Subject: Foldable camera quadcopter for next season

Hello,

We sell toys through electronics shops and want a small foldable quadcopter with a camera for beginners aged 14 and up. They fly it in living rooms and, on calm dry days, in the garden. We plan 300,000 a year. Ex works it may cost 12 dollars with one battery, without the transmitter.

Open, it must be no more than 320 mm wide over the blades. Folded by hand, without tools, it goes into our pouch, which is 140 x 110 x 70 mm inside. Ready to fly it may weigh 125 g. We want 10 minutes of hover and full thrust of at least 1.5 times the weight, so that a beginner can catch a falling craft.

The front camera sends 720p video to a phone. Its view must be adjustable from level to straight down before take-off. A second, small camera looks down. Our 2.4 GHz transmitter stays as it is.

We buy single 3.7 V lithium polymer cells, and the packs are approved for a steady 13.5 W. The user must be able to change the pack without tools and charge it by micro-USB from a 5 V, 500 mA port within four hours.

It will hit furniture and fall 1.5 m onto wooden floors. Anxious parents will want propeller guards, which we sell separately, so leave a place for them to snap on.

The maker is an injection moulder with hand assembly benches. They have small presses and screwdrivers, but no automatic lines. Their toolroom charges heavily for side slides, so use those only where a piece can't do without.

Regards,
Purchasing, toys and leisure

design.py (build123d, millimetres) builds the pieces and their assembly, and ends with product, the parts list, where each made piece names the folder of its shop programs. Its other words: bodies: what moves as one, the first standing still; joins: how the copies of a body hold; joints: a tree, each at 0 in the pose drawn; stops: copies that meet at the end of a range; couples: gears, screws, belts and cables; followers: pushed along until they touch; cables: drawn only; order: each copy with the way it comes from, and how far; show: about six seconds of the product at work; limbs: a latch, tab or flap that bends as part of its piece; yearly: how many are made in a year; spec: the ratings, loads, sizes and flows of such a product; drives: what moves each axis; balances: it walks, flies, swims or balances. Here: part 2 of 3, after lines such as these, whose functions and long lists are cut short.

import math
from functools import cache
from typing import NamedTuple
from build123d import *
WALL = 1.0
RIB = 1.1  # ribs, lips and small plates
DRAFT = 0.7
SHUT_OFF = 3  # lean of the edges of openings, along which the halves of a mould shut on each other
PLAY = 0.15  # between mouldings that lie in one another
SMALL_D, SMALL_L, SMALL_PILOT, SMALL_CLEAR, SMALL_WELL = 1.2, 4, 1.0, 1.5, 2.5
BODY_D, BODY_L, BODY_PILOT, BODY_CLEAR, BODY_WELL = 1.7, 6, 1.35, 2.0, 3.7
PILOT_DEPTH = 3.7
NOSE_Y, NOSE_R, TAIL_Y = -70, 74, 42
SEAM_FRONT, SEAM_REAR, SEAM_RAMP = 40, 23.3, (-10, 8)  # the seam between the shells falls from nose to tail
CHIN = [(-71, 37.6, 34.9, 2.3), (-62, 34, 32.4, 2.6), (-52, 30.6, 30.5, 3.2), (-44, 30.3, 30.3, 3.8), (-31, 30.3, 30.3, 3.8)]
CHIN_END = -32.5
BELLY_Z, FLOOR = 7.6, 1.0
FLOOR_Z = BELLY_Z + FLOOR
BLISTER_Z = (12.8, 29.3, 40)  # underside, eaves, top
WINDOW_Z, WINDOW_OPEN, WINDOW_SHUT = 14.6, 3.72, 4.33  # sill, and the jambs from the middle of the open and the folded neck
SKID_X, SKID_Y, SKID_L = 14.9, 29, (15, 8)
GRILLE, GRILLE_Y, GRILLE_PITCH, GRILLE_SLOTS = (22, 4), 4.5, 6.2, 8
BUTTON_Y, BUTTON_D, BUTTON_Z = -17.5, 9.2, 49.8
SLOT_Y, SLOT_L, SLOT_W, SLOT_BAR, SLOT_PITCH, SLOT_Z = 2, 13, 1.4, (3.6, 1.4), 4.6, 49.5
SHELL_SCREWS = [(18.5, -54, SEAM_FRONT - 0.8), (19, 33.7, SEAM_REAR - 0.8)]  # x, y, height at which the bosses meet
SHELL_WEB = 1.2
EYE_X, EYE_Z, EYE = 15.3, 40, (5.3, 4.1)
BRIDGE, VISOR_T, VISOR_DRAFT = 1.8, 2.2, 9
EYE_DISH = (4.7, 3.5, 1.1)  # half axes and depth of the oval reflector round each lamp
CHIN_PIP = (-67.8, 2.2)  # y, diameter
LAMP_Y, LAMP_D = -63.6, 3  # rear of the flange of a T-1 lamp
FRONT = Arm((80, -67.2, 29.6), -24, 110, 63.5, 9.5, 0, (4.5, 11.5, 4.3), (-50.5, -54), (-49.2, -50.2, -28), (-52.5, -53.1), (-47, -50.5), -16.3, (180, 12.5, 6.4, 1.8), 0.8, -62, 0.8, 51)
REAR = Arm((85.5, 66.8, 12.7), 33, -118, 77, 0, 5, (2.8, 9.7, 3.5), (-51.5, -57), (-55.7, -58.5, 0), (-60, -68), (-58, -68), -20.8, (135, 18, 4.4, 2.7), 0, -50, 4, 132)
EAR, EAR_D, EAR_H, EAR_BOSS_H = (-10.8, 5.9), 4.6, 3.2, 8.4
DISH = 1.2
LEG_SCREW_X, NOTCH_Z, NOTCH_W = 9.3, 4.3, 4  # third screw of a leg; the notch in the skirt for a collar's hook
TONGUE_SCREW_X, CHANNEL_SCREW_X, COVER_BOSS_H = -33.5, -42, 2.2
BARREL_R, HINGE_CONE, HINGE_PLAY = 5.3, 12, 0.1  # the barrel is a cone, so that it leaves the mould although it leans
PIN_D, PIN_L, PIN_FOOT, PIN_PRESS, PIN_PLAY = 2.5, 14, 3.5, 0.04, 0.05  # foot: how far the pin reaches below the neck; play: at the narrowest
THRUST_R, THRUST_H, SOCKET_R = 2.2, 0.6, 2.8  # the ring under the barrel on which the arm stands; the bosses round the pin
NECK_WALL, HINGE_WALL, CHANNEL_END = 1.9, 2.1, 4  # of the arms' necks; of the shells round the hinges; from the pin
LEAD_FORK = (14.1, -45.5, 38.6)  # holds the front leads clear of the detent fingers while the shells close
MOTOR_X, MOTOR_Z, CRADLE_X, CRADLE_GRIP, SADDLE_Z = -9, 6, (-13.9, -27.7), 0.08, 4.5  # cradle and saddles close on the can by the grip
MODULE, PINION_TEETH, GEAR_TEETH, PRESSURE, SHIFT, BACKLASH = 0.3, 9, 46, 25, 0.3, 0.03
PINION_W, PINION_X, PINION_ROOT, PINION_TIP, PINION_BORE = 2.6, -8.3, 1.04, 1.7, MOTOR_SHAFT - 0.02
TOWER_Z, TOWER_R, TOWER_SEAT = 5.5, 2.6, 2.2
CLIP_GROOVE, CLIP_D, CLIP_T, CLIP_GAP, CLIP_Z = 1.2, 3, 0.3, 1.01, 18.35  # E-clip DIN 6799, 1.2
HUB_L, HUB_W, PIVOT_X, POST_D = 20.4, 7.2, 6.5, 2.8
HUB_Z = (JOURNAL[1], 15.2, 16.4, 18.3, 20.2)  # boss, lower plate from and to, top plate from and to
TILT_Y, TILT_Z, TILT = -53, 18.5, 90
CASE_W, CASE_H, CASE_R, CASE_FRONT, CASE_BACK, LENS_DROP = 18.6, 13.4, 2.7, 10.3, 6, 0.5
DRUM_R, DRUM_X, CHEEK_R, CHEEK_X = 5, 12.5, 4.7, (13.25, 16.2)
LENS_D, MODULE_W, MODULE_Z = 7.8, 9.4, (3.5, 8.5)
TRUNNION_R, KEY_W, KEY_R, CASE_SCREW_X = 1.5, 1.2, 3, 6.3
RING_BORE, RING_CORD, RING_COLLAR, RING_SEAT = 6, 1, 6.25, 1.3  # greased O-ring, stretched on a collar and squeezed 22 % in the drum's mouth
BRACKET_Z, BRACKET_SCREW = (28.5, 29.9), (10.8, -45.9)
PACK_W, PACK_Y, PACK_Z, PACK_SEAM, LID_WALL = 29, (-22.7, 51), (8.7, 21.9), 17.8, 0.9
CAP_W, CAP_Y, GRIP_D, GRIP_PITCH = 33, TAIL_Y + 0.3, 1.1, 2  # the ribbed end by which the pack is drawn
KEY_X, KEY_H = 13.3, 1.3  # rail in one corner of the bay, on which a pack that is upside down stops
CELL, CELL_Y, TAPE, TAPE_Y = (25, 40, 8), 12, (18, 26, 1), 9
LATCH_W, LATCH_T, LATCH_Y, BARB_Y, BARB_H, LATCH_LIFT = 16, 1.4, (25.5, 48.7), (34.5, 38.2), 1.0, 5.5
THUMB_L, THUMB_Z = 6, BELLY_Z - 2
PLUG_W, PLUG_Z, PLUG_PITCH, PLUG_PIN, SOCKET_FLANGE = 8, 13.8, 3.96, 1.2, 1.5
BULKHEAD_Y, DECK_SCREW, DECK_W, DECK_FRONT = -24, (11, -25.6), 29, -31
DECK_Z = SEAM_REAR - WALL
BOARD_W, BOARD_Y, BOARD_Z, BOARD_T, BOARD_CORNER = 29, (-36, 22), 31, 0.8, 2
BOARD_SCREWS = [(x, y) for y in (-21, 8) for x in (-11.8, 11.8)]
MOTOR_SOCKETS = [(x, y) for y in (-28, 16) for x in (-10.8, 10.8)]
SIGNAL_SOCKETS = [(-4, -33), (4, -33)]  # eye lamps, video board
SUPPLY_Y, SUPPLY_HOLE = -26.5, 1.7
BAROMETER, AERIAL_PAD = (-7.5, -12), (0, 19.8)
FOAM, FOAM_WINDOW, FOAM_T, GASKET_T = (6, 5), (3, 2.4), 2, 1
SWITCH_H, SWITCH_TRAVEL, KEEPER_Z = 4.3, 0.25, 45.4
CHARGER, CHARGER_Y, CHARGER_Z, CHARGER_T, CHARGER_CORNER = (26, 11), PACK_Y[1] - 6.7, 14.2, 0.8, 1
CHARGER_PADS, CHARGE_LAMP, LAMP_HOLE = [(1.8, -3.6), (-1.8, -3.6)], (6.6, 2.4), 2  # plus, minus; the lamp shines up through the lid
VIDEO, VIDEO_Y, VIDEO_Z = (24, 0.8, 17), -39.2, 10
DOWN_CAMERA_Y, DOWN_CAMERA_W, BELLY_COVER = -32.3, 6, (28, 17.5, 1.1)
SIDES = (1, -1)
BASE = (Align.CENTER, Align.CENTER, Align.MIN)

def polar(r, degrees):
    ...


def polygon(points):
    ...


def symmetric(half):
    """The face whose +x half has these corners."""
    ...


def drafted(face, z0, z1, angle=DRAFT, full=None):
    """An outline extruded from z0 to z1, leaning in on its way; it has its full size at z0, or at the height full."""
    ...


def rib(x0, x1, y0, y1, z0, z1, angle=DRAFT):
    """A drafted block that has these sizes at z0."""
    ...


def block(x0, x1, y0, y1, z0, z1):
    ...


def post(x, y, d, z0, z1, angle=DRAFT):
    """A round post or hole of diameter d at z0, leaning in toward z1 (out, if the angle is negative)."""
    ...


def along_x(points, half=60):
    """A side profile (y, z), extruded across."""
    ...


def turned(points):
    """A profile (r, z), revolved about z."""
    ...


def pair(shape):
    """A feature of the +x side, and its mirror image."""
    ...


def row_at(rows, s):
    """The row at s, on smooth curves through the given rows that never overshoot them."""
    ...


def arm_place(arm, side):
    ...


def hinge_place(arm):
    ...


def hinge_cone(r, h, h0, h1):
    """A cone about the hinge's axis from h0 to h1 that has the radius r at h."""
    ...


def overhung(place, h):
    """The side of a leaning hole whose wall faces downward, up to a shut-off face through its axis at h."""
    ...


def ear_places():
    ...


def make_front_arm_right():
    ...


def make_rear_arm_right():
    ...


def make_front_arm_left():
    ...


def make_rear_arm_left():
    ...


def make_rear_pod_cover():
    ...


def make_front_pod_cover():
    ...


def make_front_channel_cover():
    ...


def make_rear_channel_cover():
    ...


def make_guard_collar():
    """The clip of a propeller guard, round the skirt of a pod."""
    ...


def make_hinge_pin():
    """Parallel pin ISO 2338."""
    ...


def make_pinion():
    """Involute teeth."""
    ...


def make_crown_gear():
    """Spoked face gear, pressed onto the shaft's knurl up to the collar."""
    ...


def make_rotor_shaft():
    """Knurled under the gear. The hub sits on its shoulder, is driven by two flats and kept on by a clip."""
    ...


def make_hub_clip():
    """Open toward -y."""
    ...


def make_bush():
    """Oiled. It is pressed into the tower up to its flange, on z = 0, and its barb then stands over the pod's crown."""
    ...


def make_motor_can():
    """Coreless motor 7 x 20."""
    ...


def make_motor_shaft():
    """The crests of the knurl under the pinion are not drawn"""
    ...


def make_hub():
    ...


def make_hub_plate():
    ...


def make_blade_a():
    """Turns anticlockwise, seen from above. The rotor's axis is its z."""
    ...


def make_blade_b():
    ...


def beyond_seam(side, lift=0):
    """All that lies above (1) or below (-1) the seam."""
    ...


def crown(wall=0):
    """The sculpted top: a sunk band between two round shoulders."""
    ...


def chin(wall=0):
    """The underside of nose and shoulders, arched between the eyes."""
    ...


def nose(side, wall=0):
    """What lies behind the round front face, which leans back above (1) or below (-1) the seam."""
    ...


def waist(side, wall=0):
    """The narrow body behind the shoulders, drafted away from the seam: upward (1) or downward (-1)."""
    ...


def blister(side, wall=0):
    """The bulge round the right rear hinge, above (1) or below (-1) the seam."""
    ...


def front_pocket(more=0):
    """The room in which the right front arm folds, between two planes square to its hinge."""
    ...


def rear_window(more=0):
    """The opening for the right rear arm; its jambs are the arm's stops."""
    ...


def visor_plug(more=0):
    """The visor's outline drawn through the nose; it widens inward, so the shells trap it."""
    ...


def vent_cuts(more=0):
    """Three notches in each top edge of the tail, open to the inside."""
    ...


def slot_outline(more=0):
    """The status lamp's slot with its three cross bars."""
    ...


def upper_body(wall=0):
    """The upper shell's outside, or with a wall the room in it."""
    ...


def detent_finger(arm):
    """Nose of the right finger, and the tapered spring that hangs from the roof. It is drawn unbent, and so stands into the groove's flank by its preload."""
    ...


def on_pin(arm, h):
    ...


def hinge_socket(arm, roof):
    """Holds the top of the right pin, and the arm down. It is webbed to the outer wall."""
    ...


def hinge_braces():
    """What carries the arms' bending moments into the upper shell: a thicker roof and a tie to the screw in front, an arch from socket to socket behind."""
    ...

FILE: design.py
def make_upper_shell():
    with BuildPart() as part:
        add(upper_body())
        add([upper_body(WALL), beyond_seam(-1)], mode=Mode.SUBTRACT)
        add([visor_plug(0.08), *vent_cuts()], mode=Mode.SUBTRACT)
        # hinge sockets, detent fingers and screw bosses
        for arm, (x, y, z), roof in zip((FRONT, REAR), SHELL_SCREWS, (crown(WALL / 2), blister(1, WALL / 2) + waist(1, WALL / 2))):
            web = rib(x, x + 7, y - 0.8, y + 0.8, z + 1, z + 16, -DRAFT) + (rib(x - 0.8, x + 0.8, y, y + 7, z + 1, z + 16, -DRAFT) if arm is REAR else [])
            boss = (post(x, y, 3.5, z, z + 16, -DRAFT) + web) & roof
            add([*pair(boss), *pair(hinge_socket(arm, roof)), *pair(detent_finger(arm)[1] & (roof + block(0, 30, 0, 40, 10, SEAM_REAR)))])
        add(hinge_braces())
        add([s for x, y, z in SHELL_SCREWS for s in pair(post(x, y, BODY_PILOT, z, z + BODY_L - SHELL_WEB + 0.7, 0))], mode=Mode.SUBTRACT)
        # guide in which the power button floats 0.5 over its switch, seat for the status window
        add(post(0, BUTTON_Y, BUTTON_D + 2.4, BUTTON_Z - 2.2, BUTTON_Z - 0.9, 0))
        add(post(0, BUTTON_Y + 7.2, 1.4, KEEPER_Z + 0.3, BUTTON_Z - 0.7, -DRAFT))
        add(block(-3, 3, SLOT_Y - 7.6, SLOT_Y + 7.6, SLOT_Z - 1.6, SLOT_Z - 0.7))
        add([post(0, BUTTON_Y, BUTTON_D + 0.4, BUTTON_Z - 3, 52, 0), Solid.extrude(Pos(0, 0, SLOT_Z - 2) * slot_outline(), (0, 0, 4))], mode=Mode.SUBTRACT)
    return part.part


def lower_body(wall=0):
    """The lower shell's outside, or with a wall the room in it."""
    front = chin(wall) & nose(-1, wall) & rib(-40, 40, -80, CHIN_END - 1.2 * wall + 0.2, 45, 25, 1)
    return (front if wall else front - pair(front_pocket())) + waist(-1, wall) + pair(blister(-1, wall))


def pin_boss(arm):
    """Round the foot of the right pin: the arm stands on its top, and it is closed under the shell but for a window."""
    c = on_pin(arm, -PIN_FOOT)
    top = hinge_place(arm) * hinge_cone(SOCKET_R, -THRUST_H, -2, -THRUST_H)
    return top + post(c.X, c.Y, 2 * SOCKET_R, c.Z + 2, c.Z - 1.1, 12)


def pin_seat(arm):
    """The hole into which the right pin is pressed, with its lead-in. The wall that overhangs is moulded through a window in the hole's floor."""
    r, foot, place = (PIN_D - PIN_PRESS) / 2, on_pin(arm, -PIN_FOOT), hinge_place(arm)
    hole = place * turned([(0, -PIN_FOOT), (r, -PIN_FOOT), (r, -THRUST_H - 0.3), (r + 0.2, -THRUST_H), (r + 0.2, 0), (0, 0)])
    return hole + (post(foot.X, foot.Y, 2 * r + 0.04, foot.Z + 0.3, foot.Z - 2, -DRAFT) & overhung(place, -(PIN_FOOT + THRUST_H) / 2))


def hinge_floors():
    """A thicker floor under each hinge, and a buttress from each arm's stop to the screw boss behind it."""
    (x, y, z), (u, v, w) = SHELL_SCREWS
    front = rib(12, 30, y + 2, CHIN_END - 0.5, 37, 25, -DRAFT) - [chin(HINGE_WALL), waist(-1, WALL)]
    front += drafted(polygon([(x, y - 1.5), (x + 9, y - 1.5), (x + 9, y + 7), (x + 5, y + 7), (x + 4, y + 1.5), (x, y + 1.5)]), z + 0.6, 25, -DRAFT) - post(x, y, 3.7, z, z + 1, 0)
    rear = block(16.4, 30, 5, 42, BLISTER_Z[0], WINDOW_Z)
    rear += drafted(polygon([(u, v), (u + 1.6, v - 2.3), (u + 7, v - 5), (u + 7, v + 2), (u + 2, v + 2.2)]), w + 0.6, BLISTER_Z[0], -DRAFT) - post(u, v, 3.7, w, w + 1, 0)
    lobe_room = hinge_place(FRONT) * Rot(0, 0, FRONT.fold) * Rot(-FRONT.lean, 0, 0) * post(0, 0, 2 * (BARREL_R + FRONT.lobe + 0.4), -0.4, 3, -12)
    return [*pair((front & chin(WALL / 2)) - [front_pocket(), lobe_room]), *pair((rear & blister(-1, WALL / 2)) - rear_window())]


def screw_wells(more=0):
    return [s for x, y, z in SHELL_SCREWS for s in pair(post(x, y, BODY_WELL + 2 * more, z - SHELL_WEB + more, z - 14, -DRAFT))]


def wall_notches(more=0):
    """The mouth of the battery bay, and the gap in the waist's walls beside the front barrels."""
    bay = PACK_W / 2 + 0.2 + more
    return [rib(-bay, bay, TAIL_Y - 3, TAIL_Y + 0.2, FLOOR_Z - more, 30, -SHUT_OFF), rib(-18 - more, 18 + more, -36, CHIN_END + 0.3 + more, 33 - more, 45, -DRAFT)]


def make_lower_shell():
    with BuildPart() as part:
        add(lower_body())
        add([lower_body(WALL), beyond_seam(1)], mode=Mode.SUBTRACT)
        add([visor_plug(0.08), *pair(rear_window()), *wall_notches()], mode=Mode.SUBTRACT)
        add(post(0, CHIN_PIP[0], CHIN_PIP[1], row_at(CHIN, CHIN_PIP[0])[1] + 0.6, row_at(CHIN, CHIN_PIP[0])[1] - 0.7, 5))
        add(pair(Solid.make_loft([Wire.make_polygon([(SKID_X + u * t / 2, SKID_Y + v * long / 2, z) for u, v in ((-1, -1), (1, -1), (1, 1), (-1, 1))])
                                  for t, long, z in ((1.8, SKID_L[0], BELLY_Z + 0.3), (1.4, SKID_L[1], 0))], ruled=True)))
        for arm, (x, y, z), floor in zip((FRONT, REAR), SHELL_SCREWS, (chin(WALL / 2), block(0, 40, 0, 60, BLISTER_Z[0] + WALL / 2, 40))):
            boss = (post(x, y, BODY_WELL + 1.9, z + 0.8, z - 12, -DRAFT) & floor) - post(x, y, 3.7, z, z + 1, 0)
            add([*pair(boss), *pair(pin_boss(arm))])
        add(hinge_floors())
        add([*pair(pin_seat(FRONT)), *pair(pin_seat(REAR))], mode=Mode.SUBTRACT)
        add([*screw_wells(), *(s for x, y, z in SHELL_SCREWS for s in pair(post(x, y, BODY_CLEAR, z - 2, z + 1, 0)))], mode=Mode.SUBTRACT)
        # ribs behind the visor
        add([rib(x - RIB / 2, x + RIB / 2, NOSE_Y + VISOR_T + x * x / (2 * NOSE_R) + 0.15, -63, EYE_Z + 1, 32, -DRAFT) & chin(WALL / 2) for x in (-7, 7)])
        # forks for the front motors' leads
        x, y, z = LEAD_FORK
        add(pair((rib(x - RIB / 2, x + RIB / 2, y - 1.7, y + 1.7, z + 2.4, 29, -0.55) & (chin(WALL / 2) + block(0, 30, -60, -30, SEAM_FRONT, 45)))
                 - rib(x - 1, x + 1, y - 0.55, y + 0.55, z, z + 3, -DRAFT)))
        # battery bay: guide ribs, of which the front pair centres the pack on its pins; key; the bulkhead with the connector's notch; bosses for deck and belly cover
        inside = waist(-1, WALL / 2)
        add([s for y, play in ((-15, 0.15), (-5, 0.3), (5, 0.35)) for s in pair(rib(PACK_W / 2 + play, 20, y - RIB / 2, y + RIB / 2, DECK_Z, BELLY_Z, -0.55) & inside)])
        add(block(KEY_X, 20, TAIL_Y - 9, TAIL_Y - 0.9, FLOOR_Z - 0.1, FLOOR_Z + KEY_H) & waist(-1, WALL / 2))
        add((rib(-20, 20, BULKHEAD_Y - RIB / 2, BULKHEAD_Y + RIB / 2, DECK_Z, BELLY_Z, -0.55) & inside)
            - [rib(-PLUG_W / 2, PLUG_W / 2, -28, -20, PLUG_Z - PLAY, 30, -0.55), rib(-PLUG_W / 2, PLUG_W / 2, -28, -20, DECK_Z - 1.5, DECK_Z + 0.5, -25)])
        add(pair(post(*DECK_SCREW, 2.9, DECK_Z, BELLY_Z + 0.5, -0.55)))
        add([*pair(post(*DECK_SCREW, SMALL_PILOT, DECK_Z, DECK_Z - PILOT_DEPTH, 0)), *pair(post(*DECK_SCREW, SMALL_PILOT, BELLY_Z, BELLY_Z + PILOT_DEPTH, 0))], mode=Mode.SUBTRACT)
        # grille under the battery
        with BuildSketch(Plane.XY.offset(BELLY_Z)):
            with Locations((0, GRILLE_Y)), GridLocations(0, GRILLE_PITCH, 1, GRILLE_SLOTS):
                SlotOverall(*GRILLE)
        extrude(amount=FLOOR, mode=Mode.SUBTRACT)
        # slotted posts for the video board
        add(pair(rib(VIDEO[0] / 2 - 1.2, VIDEO[0] / 2 + 1.1, VIDEO_Y - 1.45, VIDEO_Y + 1.45, VIDEO_Z + 7, BELLY_Z + 0.5, -DRAFT)))
        add(rib(-VIDEO[0] / 2 - 0.05, VIDEO[0] / 2 + 0.05, VIDEO_Y - VIDEO[1] / 2 - 0.05, VIDEO_Y + VIDEO[1] / 2 + 0.05, VIDEO_Z, VIDEO_Z + 8, -0.55), mode=Mode.SUBTRACT)
        # bosses for the camera bracket; openings for its ribbon, the downward camera and the battery's catch
        add([*pair(post(*BRACKET_SCREW, 3.2, BRACKET_Z[1], 30.8, 0)), *pair(post(*BRACKET_SCREW, 3, 30.8, BRACKET_Z[1] + 4.4))])
        add(pair(post(*BRACKET_SCREW, SMALL_PILOT, BRACKET_Z[1], BRACKET_Z[1] + 3.3, 0)), mode=Mode.SUBTRACT)
        add([block(-4, 4, -49, -45, 29, 33), block(-8.5, 8.5, DOWN_CAMERA_Y - 4.3, DOWN_CAMERA_Y + 4.3, BELLY_Z - 1, FLOOR_Z + 1),
             block(-LATCH_W / 2 - 0.3, LATCH_W / 2 + 0.3, BARB_Y[0] - 0.5, BARB_Y[1] + 0.35, BELLY_Z - 1, FLOOR_Z + 1)], mode=Mode.SUBTRACT)
    return part.part


def lamp_tube(d, y0, y1, angle=0):
    return Pos(EYE_X, 0, EYE_Z) * Rot(-90, 0, 0) * post(0, 0, d, y0, y1, angle)


def make_visor():
    with BuildPart() as part:
        add(visor_plug())
        add(post(0, NOSE_Y + NOSE_R, 2 * NOSE_R, 30, 50, 0) - post(0, NOSE_Y + NOSE_R, 2 * (NOSE_R - VISOR_T), 30, 50, 0), mode=Mode.INTERSECT)
        add(pair(lamp_tube(LAMP_D + 2.2, -67, LAMP_Y - 1, 1)))
        wide, high, deep = EYE_DISH
        face = Pos(EYE_X, NOSE_Y + EYE_X ** 2 / (2 * NOSE_R), EYE_Z) * Rot(0, 0, math.degrees(EYE_X / NOSE_R))
        dish = face * Solid.make_loft([Wire.make_ellipse(wide * u, high * v, Plane.XZ.offset(-y)) for u, v, y in ((1.07, 1.07, -0.3), (0.8, 0.84, deep / 2), (0.42, 0.54, deep))])
        add([*pair(dish), *pair(lamp_tube(LAMP_D + 0.1, -71, LAMP_Y))], mode=Mode.SUBTRACT)
    return part.part


def make_eye_lamp():
    """T-1 lamp with its leads cut short."""
    with BuildPart() as part:
        add([post(0, 0, LAMP_D + 0.8, 0, 1, 0), post(0, 0, LAMP_D, 1, 5.2, 0)])
        fillet(part.edges().group_by(Axis.Z)[-1], LAMP_D / 2 - 0.1)
        add([block(x - 0.25, x + 0.25, -0.25, 0.25, -4, 0) for x in (-1.27, 1.27)])
    return part.part


def make_power_button():
    foot, flange = BOARD_Z + BOARD_T + SWITCH_H, BUTTON_Z - 2.7
    with BuildPart() as part:
        add(post(0, 0, BUTTON_D, flange, BUTTON_Z, 0))
        fillet(part.edges().group_by(Axis.Z)[-1], 0.3)
        with BuildSketch(Plane.XY.offset(BUTTON_Z)):
            Circle(3.1)
            Circle(2.5, mode=Mode.SUBTRACT)
            with Locations((0, -3)):
                Rectangle(3, 3, mode=Mode.SUBTRACT)
            with Locations((0, -1)):
                SlotOverall(3, 0.7, rotation=90)
        extrude(amount=-0.25, mode=Mode.SUBTRACT)
        # flange with a fork that keeps it from turning, and the stem down to the switch
        with BuildSketch(Plane.XY.offset(flange)):
            Circle(BUTTON_D / 2 + 1)
            with Locations((0, 6.2)):
                Rectangle(1.7 + 2 * RIB + 0.1, 3.6)
            with Locations((0, 8)):
                SlotOverall(3.6, 1.7, rotation=90, mode=Mode.SUBTRACT)
        extrude(amount=-RIB)
        add(post(0, 0, BUTTON_D - 2 * RIB, flange - RIB, BUTTON_Z - 1.4), mode=Mode.SUBTRACT)
        add(post(0, 0, 2.2, foot, BUTTON_Z - 1.4, -DRAFT))
    return part.part


def make_status_window():
    with BuildPart() as part:
        add(Solid.extrude(Pos(0, 0, SLOT_Z - 1.6) * slot_outline(0.02), (0, 0, 1.5)))
        # flange, and the light guide, which ends so near the lamp that the window cannot leave its slot
        add(block(-2.8, 2.8, SLOT_Y - 7.4, SLOT_Y + 7.4, SLOT_Z - 2.7, SLOT_Z - 1.6))
        add(post(0, SLOT_Y, 2, BOARD_Z + BOARD_T + 1.4, SLOT_Z - 2.7, -DRAFT))
        # keeper under the power button's flange, which holds the button in the shell
        add([block(-2.8, 2.8, SLOT_Y - 7.4, SLOT_Y - 7.4 + RIB, KEEPER_Z, SLOT_Z - 2.7), block(-2.8, 2.8, BUTTON_Y - BUTTON_D / 2 - 1, SLOT_Y - 7.4 + RIB, KEEPER_Z - RIB, KEEPER_Z)])
        add(post(0, BUTTON_Y, 3.2, KEEPER_Z - RIB, KEEPER_Z, 0), mode=Mode.SUBTRACT)
    return part.part


def make_belly_cover():
    """Carries the downward camera."""
    wide, long, thick = BELLY_COVER
    with BuildPart() as part:
        with BuildSketch(Plane.XY.offset(BELLY_Z)):
            with Locations((0, DOWN_CAMERA_Y + 1)):
                RectangleRounded(wide, long, 2.5)
        extrude(amount=-thick, taper=15)
        with BuildSketch(Plane.XY.offset(BELLY_Z)):
            with Locations((0, DOWN_CAMERA_Y)):
                Rectangle(DOWN_CAMERA_W + 0.1 + 2 * RIB, DOWN_CAMERA_W + 0.1 + 2 * RIB)
                Rectangle(DOWN_CAMERA_W + 0.1, DOWN_CAMERA_W + 0.1, mode=Mode.SUBTRACT)
        extrude(amount=2.6)
        with BuildSketch(Plane.XY.offset(BELLY_Z)):
            with Locations((0, DOWN_CAMERA_Y)):
                Circle(2.2)
                with Locations(*[(side * x, 0) for side in SIDES for x in (5.4, 7.6)]):
                    SlotOverall(7, 1.1, rotation=90)
            with Locations(*[(side * DECK_SCREW[0], DECK_SCREW[1]) for side in SIDES]):
                Circle(SMALL_CLEAR / 2)
        extrude(amount=-thick, mode=Mode.SUBTRACT)
    return part.part


def make_deck():
    """Roof of the battery bay, with posts for the flight board."""
    with BuildPart() as part:
        with BuildSketch(Plane.XY.offset(DECK_Z)):
            add(symmetric([(DECK_W / 2 + 1, DECK_FRONT + 3), (DECK_W / 2 + 1, 7), (DECK_W / 2, 9), (DECK_W / 2, TAIL_Y - 0.1)]))
            with Locations((0, -4.5)):
                RectangleRounded(20, 22, 3, mode=Mode.SUBTRACT)
            with Locations((0, 24.5)):
                RectangleRounded(23, 28, 3, mode=Mode.SUBTRACT)
            with Locations((0, BULKHEAD_Y - 1)):  # way down for the battery connector
                RectangleRounded(PLUG_W + 3, 12, 1, mode=Mode.SUBTRACT)
            with Locations(*[(side * DECK_SCREW[0], DECK_SCREW[1]) for side in SIDES]):
                Circle(SMALL_CLEAR / 2, mode=Mode.SUBTRACT)
        extrude(amount=WALL)
        add([post(x, y, 2.9, BOARD_Z, SEAM_REAR, -DRAFT) for x, y in BOARD_SCREWS])
        add([post(x, y, SMALL_PILOT, BOARD_Z, BOARD_Z - PILOT_DEPTH, 0) for x, y in BOARD_SCREWS], mode=Mode.SUBTRACT)
        # ramps that bring the pack's nose down to its pins
        add(pair(Pos(DECK_SCREW[0], 0, 0) * along_x([(PACK_Y[0] + 0.5, DECK_Z), (PACK_Y[0] + 0.5, PACK_Z[1] + 0.1), (-16, PACK_Z[1] + 0.1), (-13, DECK_Z)], RIB / 2)))
    return part.part


# ---------------------------------------------------------------- camera

def case_outline(wall=0):
    with BuildSketch() as sketch:
        with Locations((0, -LENS_DROP)):
            RectangleRounded(CASE_W - 2 * wall, CASE_H - 2 * wall, CASE_R - wall)
    return sketch.face()


def case_body(depth, wall=0):
    """The front (depth > 0) or rear half of the case with its half drums; with a wall, the room in it."""
    way, end = math.copysign(1, depth), DRUM_X - (wall + RING_SEAT if wall else 0)
    drum = Solid.make_cylinder(DRUM_R - wall, 30, Plane((-15, 0, 0), z_dir=(1, 0, 0))) & rib(-end, end, -8, 8, 0, 8 * way)
    return drafted(case_outline(wall), 0, depth - way * wall - (0.7 if wall and depth > 0 else 0), 1) + drum


def key_way():
    """The eye for a trunnion, and the quadrant through which its key swings."""
    with BuildSketch(Plane.YZ) as sketch:
        Circle(KEY_R + 0.2)
        Polygon((KEY_W / 2, KEY_W / 2), (-5, KEY_W / 2), (-5, -5), (KEY_W / 2, -5), align=None, mode=Mode.INTERSECT)
        Circle(TRUNNION_R + 0.1)
    return pair(Solid.extrude(Pos(DRUM_X - RING_SEAT - 2, 0, 0) * sketch.sketch.face(), (3, 0, 0)))


def ring_seat(way, more=0):
    """The mouths of one half's drums, which close on the O-rings; they flare at the seam, so that they do not nip them."""
    r, floor = DRUM_R - RIB + more, DRUM_X - RING_SEAT - more
    bore = Solid.make_cylinder(r, 20, Plane.YZ) + rib(0, 20, -r - 0.25, r + 0.25, 0, 1.5 * way, 20)
    return pair(bore & rib(floor, DRUM_X + 1, -8, 8, 0, 8 * way))


def make_camera_front():
    with BuildPart() as part:
        add(case_body(CASE_FRONT))
        fillet(part.faces().sort_by(Axis.Z)[-1].edges(), 0.5)
        with BuildSketch(Plane.XY.offset(CASE_FRONT)):
            with Locations((0, -LENS_DROP)):
                RectangleRounded(13, 9.2, 1.6)
                Circle(LENS_D / 2 + 0.95, mode=Mode.SUBTRACT)
        extrude(amount=-0.7, mode=Mode.SUBTRACT)
        add([case_body(CASE_FRONT, RIB), post(0, -LENS_DROP, LENS_D + 0.1, MODULE_Z[1], CASE_FRONT, 0), *key_way(), *ring_seat(1)], mode=Mode.SUBTRACT)
        # screw bosses, webbed to the walls
        add(pair(post(CASE_SCREW_X, -LENS_DROP, 2.8, 0, MODULE_Z[1] + 0.2, -DRAFT)))
        add(pair(rib(CASE_SCREW_X, CASE_W / 2 - 0.8, -LENS_DROP - 1.1, 1.1 - LENS_DROP, 0, MODULE_Z[1] + 0.2, -DRAFT)))
        add(pair(post(CASE_SCREW_X, -LENS_DROP, SMALL_PILOT, 0, PILOT_DEPTH, 0)), mode=Mode.SUBTRACT)
    return part.part


def make_camera_back():
    with BuildPart() as part:
        add(case_body(-CASE_BACK))
        fillet(part.faces().sort_by(Axis.Z)[0].edges(), 0.9)
        add([case_body(-CASE_BACK, RIB), *key_way(), *ring_seat(-1), block(-3.2, 3.2, 0.6, 1.8, -CASE_BACK, 0)], mode=Mode.SUBTRACT)
        add(pair(post(CASE_SCREW_X, -LENS_DROP, SMALL_WELL + 1.8, 0, 0.5 - CASE_BACK, -DRAFT)))
        add([*pair(post(CASE_SCREW_X, -LENS_DROP, SMALL_WELL, -1.1, -CASE_BACK, -DRAFT)), *pair(post(CASE_SCREW_X, -LENS_DROP, SMALL_CLEAR, 0, -2, 0))], mode=Mode.SUBTRACT)
        # rib that holds the module forward, lips that set the halves to each other
        add(rib(-2.5, 2.5, -2.6, -1.5, MODULE_Z[0], 0.5 - CASE_BACK, -0.55))
        for side in SIDES:
            edge = side * (CASE_H / 2 - RIB - 0.08) - LENS_DROP
            add([block(-4, 4, edge, edge - side * RIB, 0, 1.2), rib(-4, 4, *sorted((edge + side * 0.5, edge - side * RIB)), 0, 0.5 - CASE_BACK, -0.55)])
    return part.part


def make_camera_bracket():
    """Its own z looks forward and its y upward, from the tilt axis."""
    low, top, back = BRACKET_Z[0] - TILT_Z, BRACKET_Z[1] - TILT_Z, -9.2
    with BuildPart() as part:
        for depth, ahead in ((6, 2), (-6, back)):
            disc = Solid.make_cylinder(CHEEK_R, 20, Plane.YZ) & rib(*CHEEK_X, -6, 6, 0, depth)
            add([*pair(disc), *pair(rib(CHEEK_X[0] + 0.3, CHEEK_X[1] - 0.4, 0 if depth > 0 else -2, top - 0.3, 0, ahead)), rib(0.9 - CHEEK_X[1], CHEEK_X[1] - 0.9, low, top, 0, ahead, 0.55)])
        # trunnions, each with a collar and a shoulder for its O-ring and a key that ends the tilt; heels that lean on the shell in a knock; notch for the ribbon
        floor, collar = DRUM_X - RING_SEAT, RING_COLLAR / 2
        add(pair(Rot(0, 90, 0) * turned([(0, floor - 1.4), (TRUNNION_R, floor - 1.4), (TRUNNION_R, floor + 0.1), (collar - 0.15, floor + 0.1), (collar, floor + 0.3),
                                         (collar, DRUM_X), (collar + 0.6, DRUM_X), (collar + 0.6, CHEEK_X[0] + 0.3), (0, CHEEK_X[0] + 0.3)])))
        add(pair(rib(CHEEK_X[0] + 0.5, CHEEK_X[1] - 0.6, -1.8, 1, back + 0.5, back - 0.8)))
        add(pair(block(floor - 1.4, floor + 0.3, -KEY_W / 2, KEY_W / 2, 0, 0.1 - KEY_R)))
        add(rib(-4, 4, low - 1, top + 1, -4, back - 1, -DRAFT), mode=Mode.SUBTRACT)
        add(bracket_holes(), mode=Mode.SUBTRACT)
    return part.part


def bracket_holes():
    return pair(Solid.make_cylinder(SMALL_CLEAR / 2, 3, Plane((BRACKET_SCREW[0], BRACKET_Z[0] - TILT_Z - 0.5, TILT_Y - BRACKET_SCREW[1]), z_dir=(0, 1, 0))))


def make_tilt_ring():
    with BuildPart() as part:
        Torus((RING_BORE + RING_CORD) / 2, RING_CORD / 2)
    return part.part


def make_camera_module():
    with BuildPart() as part:
        add(block(-MODULE_W / 2, MODULE_W / 2, -4.3, 4.3, *MODULE_Z))
        add(post(0, 0, LENS_D, MODULE_Z[1], CASE_FRONT - 0.3, 0))
        add(post(0, 0, LENS_D - 0.8, CASE_FRONT - 1.2, CASE_FRONT, 0), mode=Mode.SUBTRACT)
    return part.part


def make_camera_lens():
    r, z = LENS_D / 2 - 0.4, CASE_FRONT - 1.2
    with BuildPart() as part:
        with BuildSketch(Plane.XZ):
            with BuildLine():
                Polyline((0, z + 1.2), (0, z), (r, z), (r, z + 0.4))
                TangentArc((0, z + 1.2), (r, z + 0.4), tangent=(1, 0))
            make_face()
        revolve(axis=Axis.Z)
    return part.part


def make_downward_camera():
    with BuildPart() as part:
        add([block(-DOWN_CAMERA_W / 2, DOWN_CAMERA_W / 2, -DOWN_CAMERA_W / 2, DOWN_CAMERA_W / 2, 0, 3.6), post(0, 0, 4.2, 0, -0.9, 0)])
        add(post(0, 0, 2.4, -0.6, -0.9, -30), mode=Mode.SUBTRACT)
    return part.part


# ---------------------------------------------------------------- battery and electrics

def pack_body(z, wall=0):
    """The battery case from its seam down or up to z; with a wall, the room in it."""
    cap = (CAP_Y + PACK_Y[1]) / 2
    with BuildSketch() as plan:
        with Locations((0, (PACK_Y[0] + cap) / 2)):
            RectangleRounded(PACK_W - 2 * wall, cap - PACK_Y[0] - 2 * wall, 2.2 - wall)
        with Locations((0, cap)):
            RectangleRounded(CAP_W - 2 * wall, PACK_Y[1] - CAP_Y - 2 * wall, 1.6 - wall)
            if not wall:
                with GridLocations(CAP_W, GRIP_PITCH, 2, 3):
                    Circle(GRIP_D / 2)
    rebate = rib(KEY_X - 0.25 - wall, 20, -40, TAIL_Y - 0.3 + wall, FLOOR_Z + KEY_H + 0.25 + wall, 5, -DRAFT)
    return drafted(plan.face(), PACK_SEAM, z + math.copysign(wall, PACK_SEAM - z)) - rebate


def pack_notches(more=0):
    """For the power socket in front, and the micro-USB B socket (7.5 x 2.6) behind."""
    return [rib(-PLUG_W / 2 - more, PLUG_W / 2 + more, PACK_Y[0] - 2, PACK_Y[0] + 2, PLUG_Z - more, PACK_SEAM + 1, -SHUT_OFF),
            rib(-4.3 - more, 4.3 + more, PACK_Y[1] - 2, PACK_Y[1] + 2, CHARGER_Z + 0.2 - more, PACK_SEAM + 1, -SHUT_OFF)]

def make_battery_tray():
    low = PACK_Z[0]
    with BuildPart() as part:
        add(pack_body(low))
        add([pack_body(low, WALL), *pack_notches()], mode=Mode.SUBTRACT)
        # the catch: a thicker tongue of the floor with a barb, and a hollow thumb pad behind the belly; it frees at 3 to 5 N
        root, end = LATCH_Y
        add(block(-LATCH_W / 2, LATCH_W / 2, root - 2.5, end, low + 0.5, low + LATCH_T))
        with BuildSketch(Plane.XY.offset(low)):
            with Locations((0, root)):
                Rectangle(LATCH_W + 2, end - root + 1, align=(Align.CENTER, Align.MIN))
                Rectangle(LATCH_W, end - root, align=(Align.CENTER, Align.MIN), mode=Mode.SUBTRACT)
        extrude(amount=LATCH_T, mode=Mode.SUBTRACT)
        add(along_x([(BARB_Y[0], low), (BARB_Y[1] - 0.6, low - BARB_H), (BARB_Y[1], low - BARB_H), (BARB_Y[1], low)], LATCH_W / 2))
        add(rib(-LATCH_W / 2, LATCH_W / 2, end - THUMB_L, end, low, THUMB_Z, 2))
        add(rib(RIB - LATCH_W / 2, LATCH_W / 2 - RIB, end - THUMB_L + RIB, end - RIB, low + LATCH_T, THUMB_Z + RIB, 2), mode=Mode.SUBTRACT)
        # ledges for the charging board; stops that take the push of its plug and fence the cell's rear
        inside = pack_body(low, WALL / 2)
        add([s & inside for y in (-3.5, 3.5) for s in pair(rib(CHARGER[0] / 2 - 2, CAP_W / 2, CHARGER_Y + y - 0.45, CHARGER_Y + y + 0.45, CHARGER_Z, low, -DRAFT))])
        edge, top = CHARGER_Y - CHARGER[1] / 2 - 0.15, CHARGER_Z + CHARGER_T + 0.4
        add([s & inside for s in pair(rib(10.6, CAP_W / 2, edge - RIB, edge, top, low, -0.55))])
        add(pair(rib(9.5, 9.5 + RIB + 0.2, CELL_Y + CELL[1] / 2 + 0.6, edge, low + 5, low + 0.5, -0.55)))
        # fence at the cell's front, buttresses that take the push on the power socket
        add(pair(block(6.5, 11, CELL_Y - CELL[1] / 2 - 0.6 - RIB, CELL_Y - CELL[1] / 2 - 0.6, low + 0.5, low + 3.8)))
        back = PACK_Y[0] + WALL + SOCKET_FLANGE + 0.25
        add(pair(rib(PLUG_W / 2 + 0.15, PLUG_W / 2 + 1.4, back, back + 4, PACK_SEAM - 0.5, low + 0.5, -0.55)))
    return part.part


def make_battery_lid():
    top = PACK_Z[1]
    with BuildPart() as part:
        add(pack_body(top))
        add(pack_body(top, LID_WALL), mode=Mode.SUBTRACT)
        # pins that hold the charging board down, tongues that set the lid on the tray
        add([s for y in (-3.5, 3.5) for s in pair(post(CHARGER[0] / 2 - 1.1, CHARGER_Y + y, 1.3, CHARGER_Z + CHARGER_T, top - 0.5, -DRAFT))])
        edge = PACK_W / 2 - WALL - 0.08
        for y in (-18.5, 35):
            add([*pair(block(edge - RIB, edge, y - 1.5, y + 1.5, PACK_SEAM - 1.2, PACK_SEAM)), *pair(rib(edge - RIB, edge + 0.5, y - 1.5, y + 1.5, PACK_SEAM, top - 0.5, -DRAFT))])
        for end, way in zip(PACK_Y, SIDES):
            face = end + way * (WALL + 0.08)
            add([*pair(block(6.6, 9, face, face + way * RIB, PACK_SEAM - 1.2, PACK_SEAM)), *pair(rib(6.6, 9, *sorted((face - way * 0.5, face + way * RIB)), PACK_SEAM, top - 0.5, -DRAFT))])
        # light shaft over the charge lamp
        x, y = CHARGE_LAMP[0], CHARGER_Y + CHARGE_LAMP[1]
        add(post(x, y, LAMP_HOLE + 2 * WALL, CHARGER_Z + CHARGER_T + 2, top - 0.5, -DRAFT))
        add(post(x, y, LAMP_HOLE, CHARGER_Z + CHARGER_T + 2, top, -DRAFT), mode=Mode.SUBTRACT)
    return part.part


def make_cell():
    with BuildPart() as part:
        Box(*CELL, align=BASE)
        fillet(part.edges().filter_by(Axis.Y), 2.4)
    return part.part


def make_cell_tape():
    with BuildPart() as part:
        Box(*TAPE, align=BASE)
    return part.part


def connector_housing(long, wall, flange=0.8):
    """A two-pole housing from its mating face along +y, with a groove in each side for the wall that holds it."""
    high = PACK_SEAM - PLUG_Z
    return block(-PLUG_W / 2 - 0.8, PLUG_W / 2 + 0.8, wall[0] - 0.6 if wall[0] else wall[1], wall[1] + flange, 0, high) \
        + block(-PLUG_W / 2 + 0.02, PLUG_W / 2 - 0.02, 0, long, 0, high) - pair(block(PLUG_W / 2 - 0.02, PLUG_W, *wall, 0, high))


def on_poles(profile):
    """A profile (r, y), revolved about each pole's axis."""
    return pair(Pos(PLUG_PITCH / 2, 0, (PACK_SEAM - PLUG_Z) / 2) * Rot(-90, 0, 0) * turned(profile))


def make_battery_connector():
    """Right-angle header with the pitch and holes of JST VH. It hangs from the flight board, toward which its -z points; its pins are pointed."""
    middle, legs, board, r = PACK_Y[0] - BULKHEAD_Y, PACK_Y[0] - SUPPLY_Y, PACK_SEAM - BOARD_Z, PLUG_PIN / 2
    with BuildPart() as part:
        add([connector_housing(legs + 1.2, (middle - 0.72, middle + 0.72)), *on_poles([(0, -3), (0.2, -3), (r, -2.1), (r, 1), (0, 1)])])
        add([block(-PLUG_PITCH / 2 - 1.2, PLUG_PITCH / 2 + 1.2, legs - 1.2, legs + 1.2, board, 1), *pair(post(PLUG_PITCH / 2, legs, PLUG_PIN, board - BOARD_T - 1.2, board, 0))])
    return part.part


def make_battery_socket():
    """Its holes are funnelled."""
    r = PLUG_PIN / 2 + 0.02
    with BuildPart() as part:
        add(connector_housing(3.8, (0, WALL + 0.08), SOCKET_FLANGE))
        add(on_poles([(0, 0), (r + 0.5, 0), (r, 0.6), (r, 3.3), (0, 3.3)]), mode=Mode.SUBTRACT)
    return part.part


def make_charging_board():
    with BuildPart() as part:
        with BuildSketch():
            RectangleRounded(*CHARGER, CHARGER_CORNER)
        extrude(amount=CHARGER_T)
    return part.part


def socket_pins(x, y, pins, pitch, turn=0):
    return [(x + u, y + v) for k in range(pins) for u, v in [polar((k - (pins - 1) / 2) * pitch, turn)]]


def make_flight_board():
    with BuildPart() as part:
        with BuildSketch():
            with Locations((0, sum(BOARD_Y) / 2)):
                RectangleRounded(BOARD_W, BOARD_Y[1] - BOARD_Y[0], BOARD_CORNER)
            with Locations(*BOARD_SCREWS):
                Circle(SMALL_CLEAR / 2, mode=Mode.SUBTRACT)
            with Locations((0, SUPPLY_Y)), GridLocations(PLUG_PITCH, 0, 2, 1):
                Circle(SUPPLY_HOLE / 2, mode=Mode.SUBTRACT)
        extrude(amount=BOARD_T)
    return part.part


def wire_socket(long, wide, high):
    with BuildPart() as part:
        Box(long, wide, high, align=BASE)
        add([block(0.5 - long / 2, long / 2 - 0.5, 0.5 - wide / 2, wide / 2 - 0.5, 1.2, high), block(-0.7, 0.7, -wide, 0, 2, high)], mode=Mode.SUBTRACT)
    return part.part


def wire_plug(long, wide, high):
    """Fills the socket of these sizes; its key lies in the socket's slot."""
    with BuildPart() as part:
        add([block(0.49 - long / 2, long / 2 - 0.49, 0.49 - wide / 2, wide / 2 - 0.49, 1.2, high + 0.9), block(-0.6, 0.6, -wide / 2, 0, 2.2, high + 0.9)])
        add(block(-long / 2, long / 2, 0.49 - wide / 2, wide / 2 - 0.49, high + 0.2, high + 0.9))
    return part.part


PH2, PICO4 = (5.9, 4.5, 6), (6.75, 3.2, 4.2)  # JST PH, 2 poles; Molex PicoBlade, 4 poles


def make_motor_socket():
    return wire_socket(*PH2)


def make_motor_plug():
    return wire_plug(*PH2)


def make_signal_socket():
    return wire_socket(*PICO4)


def make_signal_plug():
    return wire_plug(*PICO4)


def make_switch_body():
    """Tactile switch 6 x 6, surface mount."""
    with BuildPart() as part:
        Box(6, 6, 3.5, align=BASE)
        with GridLocations(7.4, 4.5, 2, 2):
            Box(1.6, 0.7, 0.3, align=BASE)
        add(post(0, 0, 3.7, 2.7 - SWITCH_TRAVEL, 3.5, 0), mode=Mode.SUBTRACT)
    return part.part


def make_switch_plunger():
    with BuildPart() as part:
        add(post(0, 0, 3.5, 2.7, SWITCH_H, 0))
        chamfer(part.edges().group_by(Axis.Z)[-1], 0.15)
    return part.part


def make_sensor_gasket():
    """Lies round the barometer and carries its foam."""
    with BuildPart() as part:
        with BuildSketch():
            Rectangle(*FOAM)
            Rectangle(*FOAM_WINDOW, mode=Mode.SUBTRACT)
        extrude(amount=GASKET_T)
    return part.part


def make_sensor_foam():
    """Open-celled: it lets the air's pressure through to the barometer and keeps the rotors' wash off it."""
    with BuildPart() as part:
        Box(*FOAM, FOAM_T, align=BASE)
    return part.part


def make_video_board():
    """Wi-Fi camera module: board, shield can, sockets for two ribbons and the supply."""
    wide, thick, high = VIDEO
    with BuildPart() as part:
        Box(wide, thick, high, align=BASE)
        add([block(-8, 8, -thick / 2 - 1.5, 0, 2.5, 12.5), block(-3.5, 3.5, -thick / 2 - 1.1, 0, high - 3.2, high),
             block(-3.5, 3.5, 0, thick / 2 + 1.1, 7, 10), block(4, 10, 0, thick / 2 + 2.6, high - 4, high)])
    return part.part


def tapping_screw(d, long):
    with BuildPart() as part:
        add(turned([(0, -long), (0.1 * d, -long), (d / 2, 0.8 * d - long), (d / 2, 0), (0.95 * d, 0), (0.95 * d, 0.48 * d), (0.65 * d, 0.83 * d), (0, 0.83 * d)]))
        with Locations((0, 0, 0.83 * d)):
            for turn in (0, 90):
                Box(d, 0.24 * d, 0.9 * d, rotation=(0, 0, turn), mode=Mode.SUBTRACT)
    return part.part


def make_small_screw():
    return tapping_screw(SMALL_D, SMALL_L)


def make_body_screw():
    return tapping_screw(BODY_D, BODY_L)


# ---------------------------------------------------------------- places

CORNERS = [("front right", FRONT, 1), ("front left", FRONT, -1), ("rear right", REAR, 1), ("rear left", REAR, -1)]
ARMS = [arm_place(arm, side) for _, arm, side in CORNERS]
PROPELLERS = [place * Rot(0, 0, side * (arm.propeller - arm.sweep)) for place, (_, arm, side) in zip(ARMS, CORNERS)]
MOTORS = [place * Pos(MOTOR_X, 0, MOTOR_Z) * Rot(0, 90, 0) for place in ARMS]
BLADES = [[place * Rot(0, 0, turn) for turn in (0, 180)] for place in PROPELLERS]
PINS = [Plane((side * on_pin(arm, -PIN_FOOT).X, *tuple(on_pin(arm, -PIN_FOOT))[1:]), z_dir=(side * axis.X, axis.Y, axis.Z)).location
        for _, arm, side in CORNERS for axis in [on_pin(arm, 1) - on_pin(arm, 0)]]
CAMERA = Pos(0, TILT_Y, TILT_Z) * Rot(90, 0, 0)
BOARD_TOP = BOARD_Z + BOARD_T
UP = Rot(180, 0, 0)  # a screw that is driven from below

if __name__ == "__main__":
    small_screw, body_screw, bush, blade_a, blade_b = make_small_screw(), make_body_screw(), make_bush(), make_blade_a(), make_blade_b()
    can, motor_shaft, pinion, gear, shaft = make_motor_can(), make_motor_shaft(), make_pinion(), make_crown_gear(), make_rotor_shaft()
    hub, hub_plate, clip, collar, lamp, pin, tilt_ring = make_hub(), make_hub_plate(), make_hub_clip(), make_guard_collar(), make_eye_lamp(), make_hinge_pin(), make_tilt_ring()
    front_pod, rear_pod, front_channel, rear_channel = make_front_pod_cover(), make_rear_pod_cover(), make_front_channel_cover(), make_rear_channel_cover()
    motor_socket, motor_plug, signal_socket, signal_plug = make_motor_socket(), make_motor_plug(), make_signal_socket(), make_signal_plug()
    assembly = Compound(children=[
        Location() * make_lower_shell(),  # Lower shell-1
        Location() * make_upper_shell(),  # Upper shell-1
        Location() * make_visor(),  # Visor-1
        *[Location((side * EYE_X, LAMP_Y, EYE_Z), (90, 0, 0)) * lamp for side in SIDES],  # Eye lamp
        Location((0, BUTTON_Y, 0)) * make_power_button(),  # Power button-1
        Location() * make_status_window(),  # Status window-1
        Location() * make_deck(),  # Deck-1
        Location() * make_belly_cover(),  # Belly cover-1
        ARMS[0] * make_front_arm_right(),  # Front arm right-1
        ARMS[1] * make_front_arm_left(),  # Front arm left-1
        ARMS[2] * make_rear_arm_right(),  # Rear arm right-1
        ARMS[3] * make_rear_arm_left(),  # Rear arm left-1
        *[place * front_pod for place in ARMS[:2]],  # Front pod cover
        *[place * rear_pod for place in ARMS[2:]],  # Rear pod cover
        *[place * front_channel for place in ARMS[:2]],  # Front channel cover
        *[place * rear_channel for place in ARMS[2:]],  # Rear channel cover
        *[place * collar for place in ARMS[1::2]],  # Guard collar
        *[place * pin for place in PINS],  # Hinge pin
        *[place * can for place in MOTORS],  # Motor can
        *[place * motor_shaft for place in MOTORS],  # Motor shaft
        *[place * Pos(0, 0, PINION_X - MOTOR_X) * pinion for place in MOTORS],  # Pinion
        *[place * gear for place in ARMS],  # Crown gear
        *[place * shaft for place in PROPELLERS],  # Rotor shaft
        *[place * Pos(0, 0, TOWER_Z) * bush for place in ARMS],  # Bush
        *[place * hub for place in PROPELLERS],  # Propeller hub
        *[place * Pos(0, 0, CLIP_Z) * clip for place in PROPELLERS],  # Hub clip
        *[place * hub_plate for place in PROPELLERS],  # Hub plate
        *[place * blade_a for place in BLADES[1] + BLADES[2]],  # Propeller blade A
        *[place * blade_b for place in BLADES[0] + BLADES[3]],  # Propeller blade B
        CAMERA * make_camera_bracket(),  # Camera bracket-1
        *[CAMERA * Pos(side * (DRUM_X - RING_SEAT / 2), 0, 0) * Rot(0, 90, 0) * tilt_ring for side in SIDES],  # Tilt ring
        CAMERA * make_camera_front(),  # Camera front-1
        CAMERA * make_camera_back(),  # Camera back-1
        CAMERA * Pos(0, -LENS_DROP, 0) * make_camera_module(),  # Camera module-1
        CAMERA * Pos(0, -LENS_DROP, 0) * make_camera_lens(),  # Camera lens-1
        Location((0, DOWN_CAMERA_Y, BELLY_Z)) * make_downward_camera(),  # Downward camera-1
        Location((0, VIDEO_Y, VIDEO_Z)) * make_video_board(),  # Video board-1
        Location((0, 0, BOARD_Z)) * make_flight_board(),  # Flight board-1
        Location((0, BUTTON_Y, BOARD_TOP)) * make_switch_body(),  # Switch body-1
        Location((0, BUTTON_Y, BOARD_TOP)) * make_switch_plunger(),  # Switch plunger-1
        Location((*BAROMETER, BOARD_TOP)) * make_sensor_gasket(),  # Sensor gasket-1
        Location((*BAROMETER, BOARD_TOP + GASKET_T)) * make_sensor_foam(),  # Sensor foam-1
        *[Location((x, y, BOARD_TOP), 180 * (x > 0)) * motor_socket for x, y in MOTOR_SOCKETS],  # Motor socket
        *[Location((x, y, BOARD_TOP), 180 * (x > 0)) * motor_plug for x, y in MOTOR_SOCKETS],  # Motor plug
        *[Location((x, y, BOARD_TOP)) * signal_socket for x, y in SIGNAL_SOCKETS],  # Signal socket
        *[Location((x, y, BOARD_TOP)) * signal_plug for x, y in SIGNAL_SOCKETS],  # Signal plug
        Location((0, PACK_Y[0], PLUG_Z + PACK_SEAM - PLUG_Z), (180, 0, 0)) * make_battery_connector(),  # Battery connector-1
        Location() * make_battery_tray(),  # Battery tray-1
        Location() * make_battery_lid(),  # Battery lid-1
        Location((0, TAPE_Y, PACK_Z[0] + WALL)) * make_cell_tape(),  # Cell tape-1
        Location((0, CELL_Y, PACK_Z[0] + WALL + TAPE[2])) * make_cell(),  # Battery cell-1
        Location((0, PACK_Y[0], PLUG_Z)) * make_battery_socket(),  # Battery socket-1
        Location((0, CHARGER_Y, CHARGER_Z)) * make_charging_board(),  # Charging board-1
        *[Location((side * x, y, z - SHELL_WEB)) * UP * body_screw for x, y, z in SHELL_SCREWS for side in SIDES],  # Body screw
        *[place * Pos(x, y, EAR_H - 1.1) * UP * small_screw for place in ARMS for x, y in ear_places()],  # Pod screw
        *[place * Pos(LEG_SCREW_X, 0, -DISH) * UP * small_screw for place in ARMS[:2]],  # Leg screw
        *[place * Pos(TONGUE_SCREW_X, 0, COVER_BOSS_H - RIB) * UP * small_screw for place in ARMS],  # Saddle screw
        *[place * Pos(CHANNEL_SCREW_X, 0, COVER_BOSS_H - RIB) * UP * small_screw for place in ARMS],  # Channel screw
        *[place * Pos(PIVOT_X, 0, HUB_Z[3] + RIB) * small_screw for both in BLADES for place in both],  # Hub screw
        *[CAMERA * Pos(side * CASE_SCREW_X, -LENS_DROP, -1.1) * UP * small_screw for side in SIDES],  # Camera screw
        *[Location((side * BRACKET_SCREW[0], BRACKET_SCREW[1], BRACKET_Z[0])) * UP * small_screw for side in SIDES],  # Bracket screw
        *[Location((side * DECK_SCREW[0], DECK_SCREW[1], BELLY_Z - BELLY_COVER[2])) * UP * small_screw for side in SIDES],  # Belly screw
        *[Location((side * DECK_SCREW[0], DECK_SCREW[1], SEAM_REAR)) * small_screw for side in SIDES],  # Deck screw
        *[Location((x, y, BOARD_TOP)) * small_screw for x, y in BOARD_SCREWS],  # Board screw
    ])


# ---------------------------------------------------------------- product

SHELL_GREY, DARK_GREY, BLACK = "#66676a plastic", "#47484b plastic", "#353537 plastic"
MOTOR = "coreless motor 7 x 20, knurled shaft 1, 3.7 V, 17000 rpm a volt, 0.5 ohm"
SWITCH = "tactile switch 6 x 6 x 4.3, surface mount, 1.6 N"
FRONT_CAMERA = "camera module 720p with lens and ribbon, 3.3 V 0.2 W"


def made(material, finish, *names):
    return {name: {"folder": name.lower().replace(" ", "_"), "material": material, "finish": finish} for name in names}


def bought(what, material, finish, grams):
    return {"bought": what, "material": material, "finish": finish, "grams": grams}


pieces = {
    **made("ABS", SHELL_GREY, "Upper shell", "Power button"),
    **made("ABS", DARK_GREY, "Lower shell", "Deck", "Belly cover", "Front arm right", "Front arm left", "Rear arm right", "Rear arm left", "Front pod cover",
           "Rear pod cover", "Front channel cover", "Rear channel cover", "Hub plate", "Battery tray", "Battery lid"),
    **made("ABS", BLACK, "Camera bracket", "Camera front", "Camera back"),
    **made("PP", DARK_GREY, "Guard collar"),
    **made("PA6", DARK_GREY, "Propeller hub"),
    **made("PP", "#555659 plastic", "Propeller blade A", "Propeller blade B"),
    **made("PC", "#34348c plastic", "Visor"),
    **made("PC", "clear", "Status window"),
    **made("acetal (POM)", "white plastic", "Crown gear"),
    **made("PA6", "white plastic", "Pinion"),
    **made("stainless steel 304", "stainless steel", "Rotor shaft"),
    **made("brass C360", "brass", "Bush"),
    **made("foam", "black foam", "Sensor gasket", "Sensor foam"),
    **made("FR4", "green", "Flight board", "Charging board"),
    "Motor can": bought(MOTOR, "steel, nickel plated", "nickel", 3.3),
    "Motor shaft": bought(MOTOR, "stainless steel", "steel", 0.15),
    "Eye lamp": {"bought": "LED 3", "finish": "#e6e8dc plastic"},
    "Camera module": bought(FRONT_CAMERA, "PC", "black plastic", 0.7),
    "Camera lens": bought(FRONT_CAMERA, "glass", "#3d3560 paint", 0.08),
    "Downward camera": bought("camera module VGA with lens and ribbon, 3.3 V 0.1 W", "PC", "black plastic", 0.3),
    "Video board": bought("Wi-Fi video module 2.4 GHz for two cameras, 3.7 V 0.9 W", "FR4", "#1d4f8f paint", 2),
    "Switch body": bought(SWITCH, "PA6", "black plastic", 0.25),
    "Switch plunger": bought(SWITCH, "acetal (POM)", "grey plastic", 0.025),
    "Motor socket": bought("JST PH header B2B-PH-K, 2 poles, 2 A", "PA6", "white plastic", 0.11),
    "Motor plug": bought("JST PH plug PHR-2, 2 poles, 2 A", "PA6", "white plastic", 0.08),
    "Signal socket": bought("Molex PicoBlade header 53047-0410, 4 poles, 1 A", "PA6", "ivory plastic", 0.08),
    "Signal plug": bought("Molex PicoBlade plug 51021-0400, 4 poles, 1 A", "PA6", "ivory plastic", 0.05),
    "Battery connector": bought("battery connector, VH-type right-angle header with long legs, 2 poles at 3.96, pointed pins, 10 A", "PA6", "black plastic", 0.7),
    "Battery socket": bought("battery socket, 2 poles at 3.96, funnelled, 10 A", "PA6", "black plastic", 0.3),
    "Battery cell": bought("lithium polymer pouch cell 802540, 3.7 V, 0.8 Ah, 25 C, with protection board and thermistor", "foil pouch, lithium polymer", "silver foil", 17),
    "Cell tape": bought("double-sided foam tape 1", "foam", "white foam", 0.05),
    "Tilt ring": {"bought": f"ORING {RING_BORE}x{RING_CORD}", "finish": "black rubber"},
    "Hinge pin": {"bought": f"ISO2338 {PIN_D}x{PIN_L}", "finish": "steel"},
    "Hub clip": {**bought(f"E-clip DIN 6799, groove {CLIP_GROOVE}", "spring steel", "blackened steel", 0.01), "flexible": True},
    "Body screw": {"bought": f"TAPPING {BODY_D}x{BODY_L}", "finish": "blackened steel"},
    **{f"{name} screw": {"bought": f"TAPPING {SMALL_D}x{SMALL_L}", "finish": "blackened steel"} for name in ("Pod", "Leg", "Saddle", "Channel", "Hub", "Camera", "Bracket", "Belly", "Deck", "Board")},
}


def point(place, x=0, y=0, z=0):
    return [round(v, 3) for v in (place * Pos(x, y, z)).position]


def way(place, x=0, y=0, z=1):
    return [round(v, 5) for v in ((place * Pos(x, y, z)).position - place.position).normalized()]


def put(copies, direction=None, travel=20):
    return {"put": copies.split(", "), **({"from": list(direction), "travel": travel} if direction else {})}


def numbered(name, *numbers):
    return [f"{name}-{n}" for n in numbers]


def parking(corner, arm, side):
    """Where a rotor and its blades stand while the arm folds."""
    return {f"{corner} {joint}": side * angle for joint, angle in zip(("rotor", "blade 1", "blade 2"), PARKED[arm])}


ABOVE, BELOW, AHEAD, BEHIND = (0, 0, 1), (0, 0, -1), (0, -1, 0), (0, 1, 0)
RATIO = GEAR_TEETH / PINION_TEETH
HANDS = (-1, 1, 1, -1)  # each rotor's way of turning, seen from above
PARKED = {FRONT: (35, 90, -90), REAR: (-27, 90, -94)}
FINGER_BENDS = {FRONT: 10, REAR: 11}  # a detent finger bends over its whole length; it is taken to turn about this height over its tip
COLLAR_WAY = [(0, 0, -4.2), (1.1, 0, 0), (0, 0, -34)]  # off its pegs, its hook past the rim of the cover, and down the leg
bodies = {"frame": ["Lower shell-1"]}
joins, joints, stops, couples, drives, limbs, followers, arm_groups, blade_steps = [], [], [], [], [], [], [], [], []
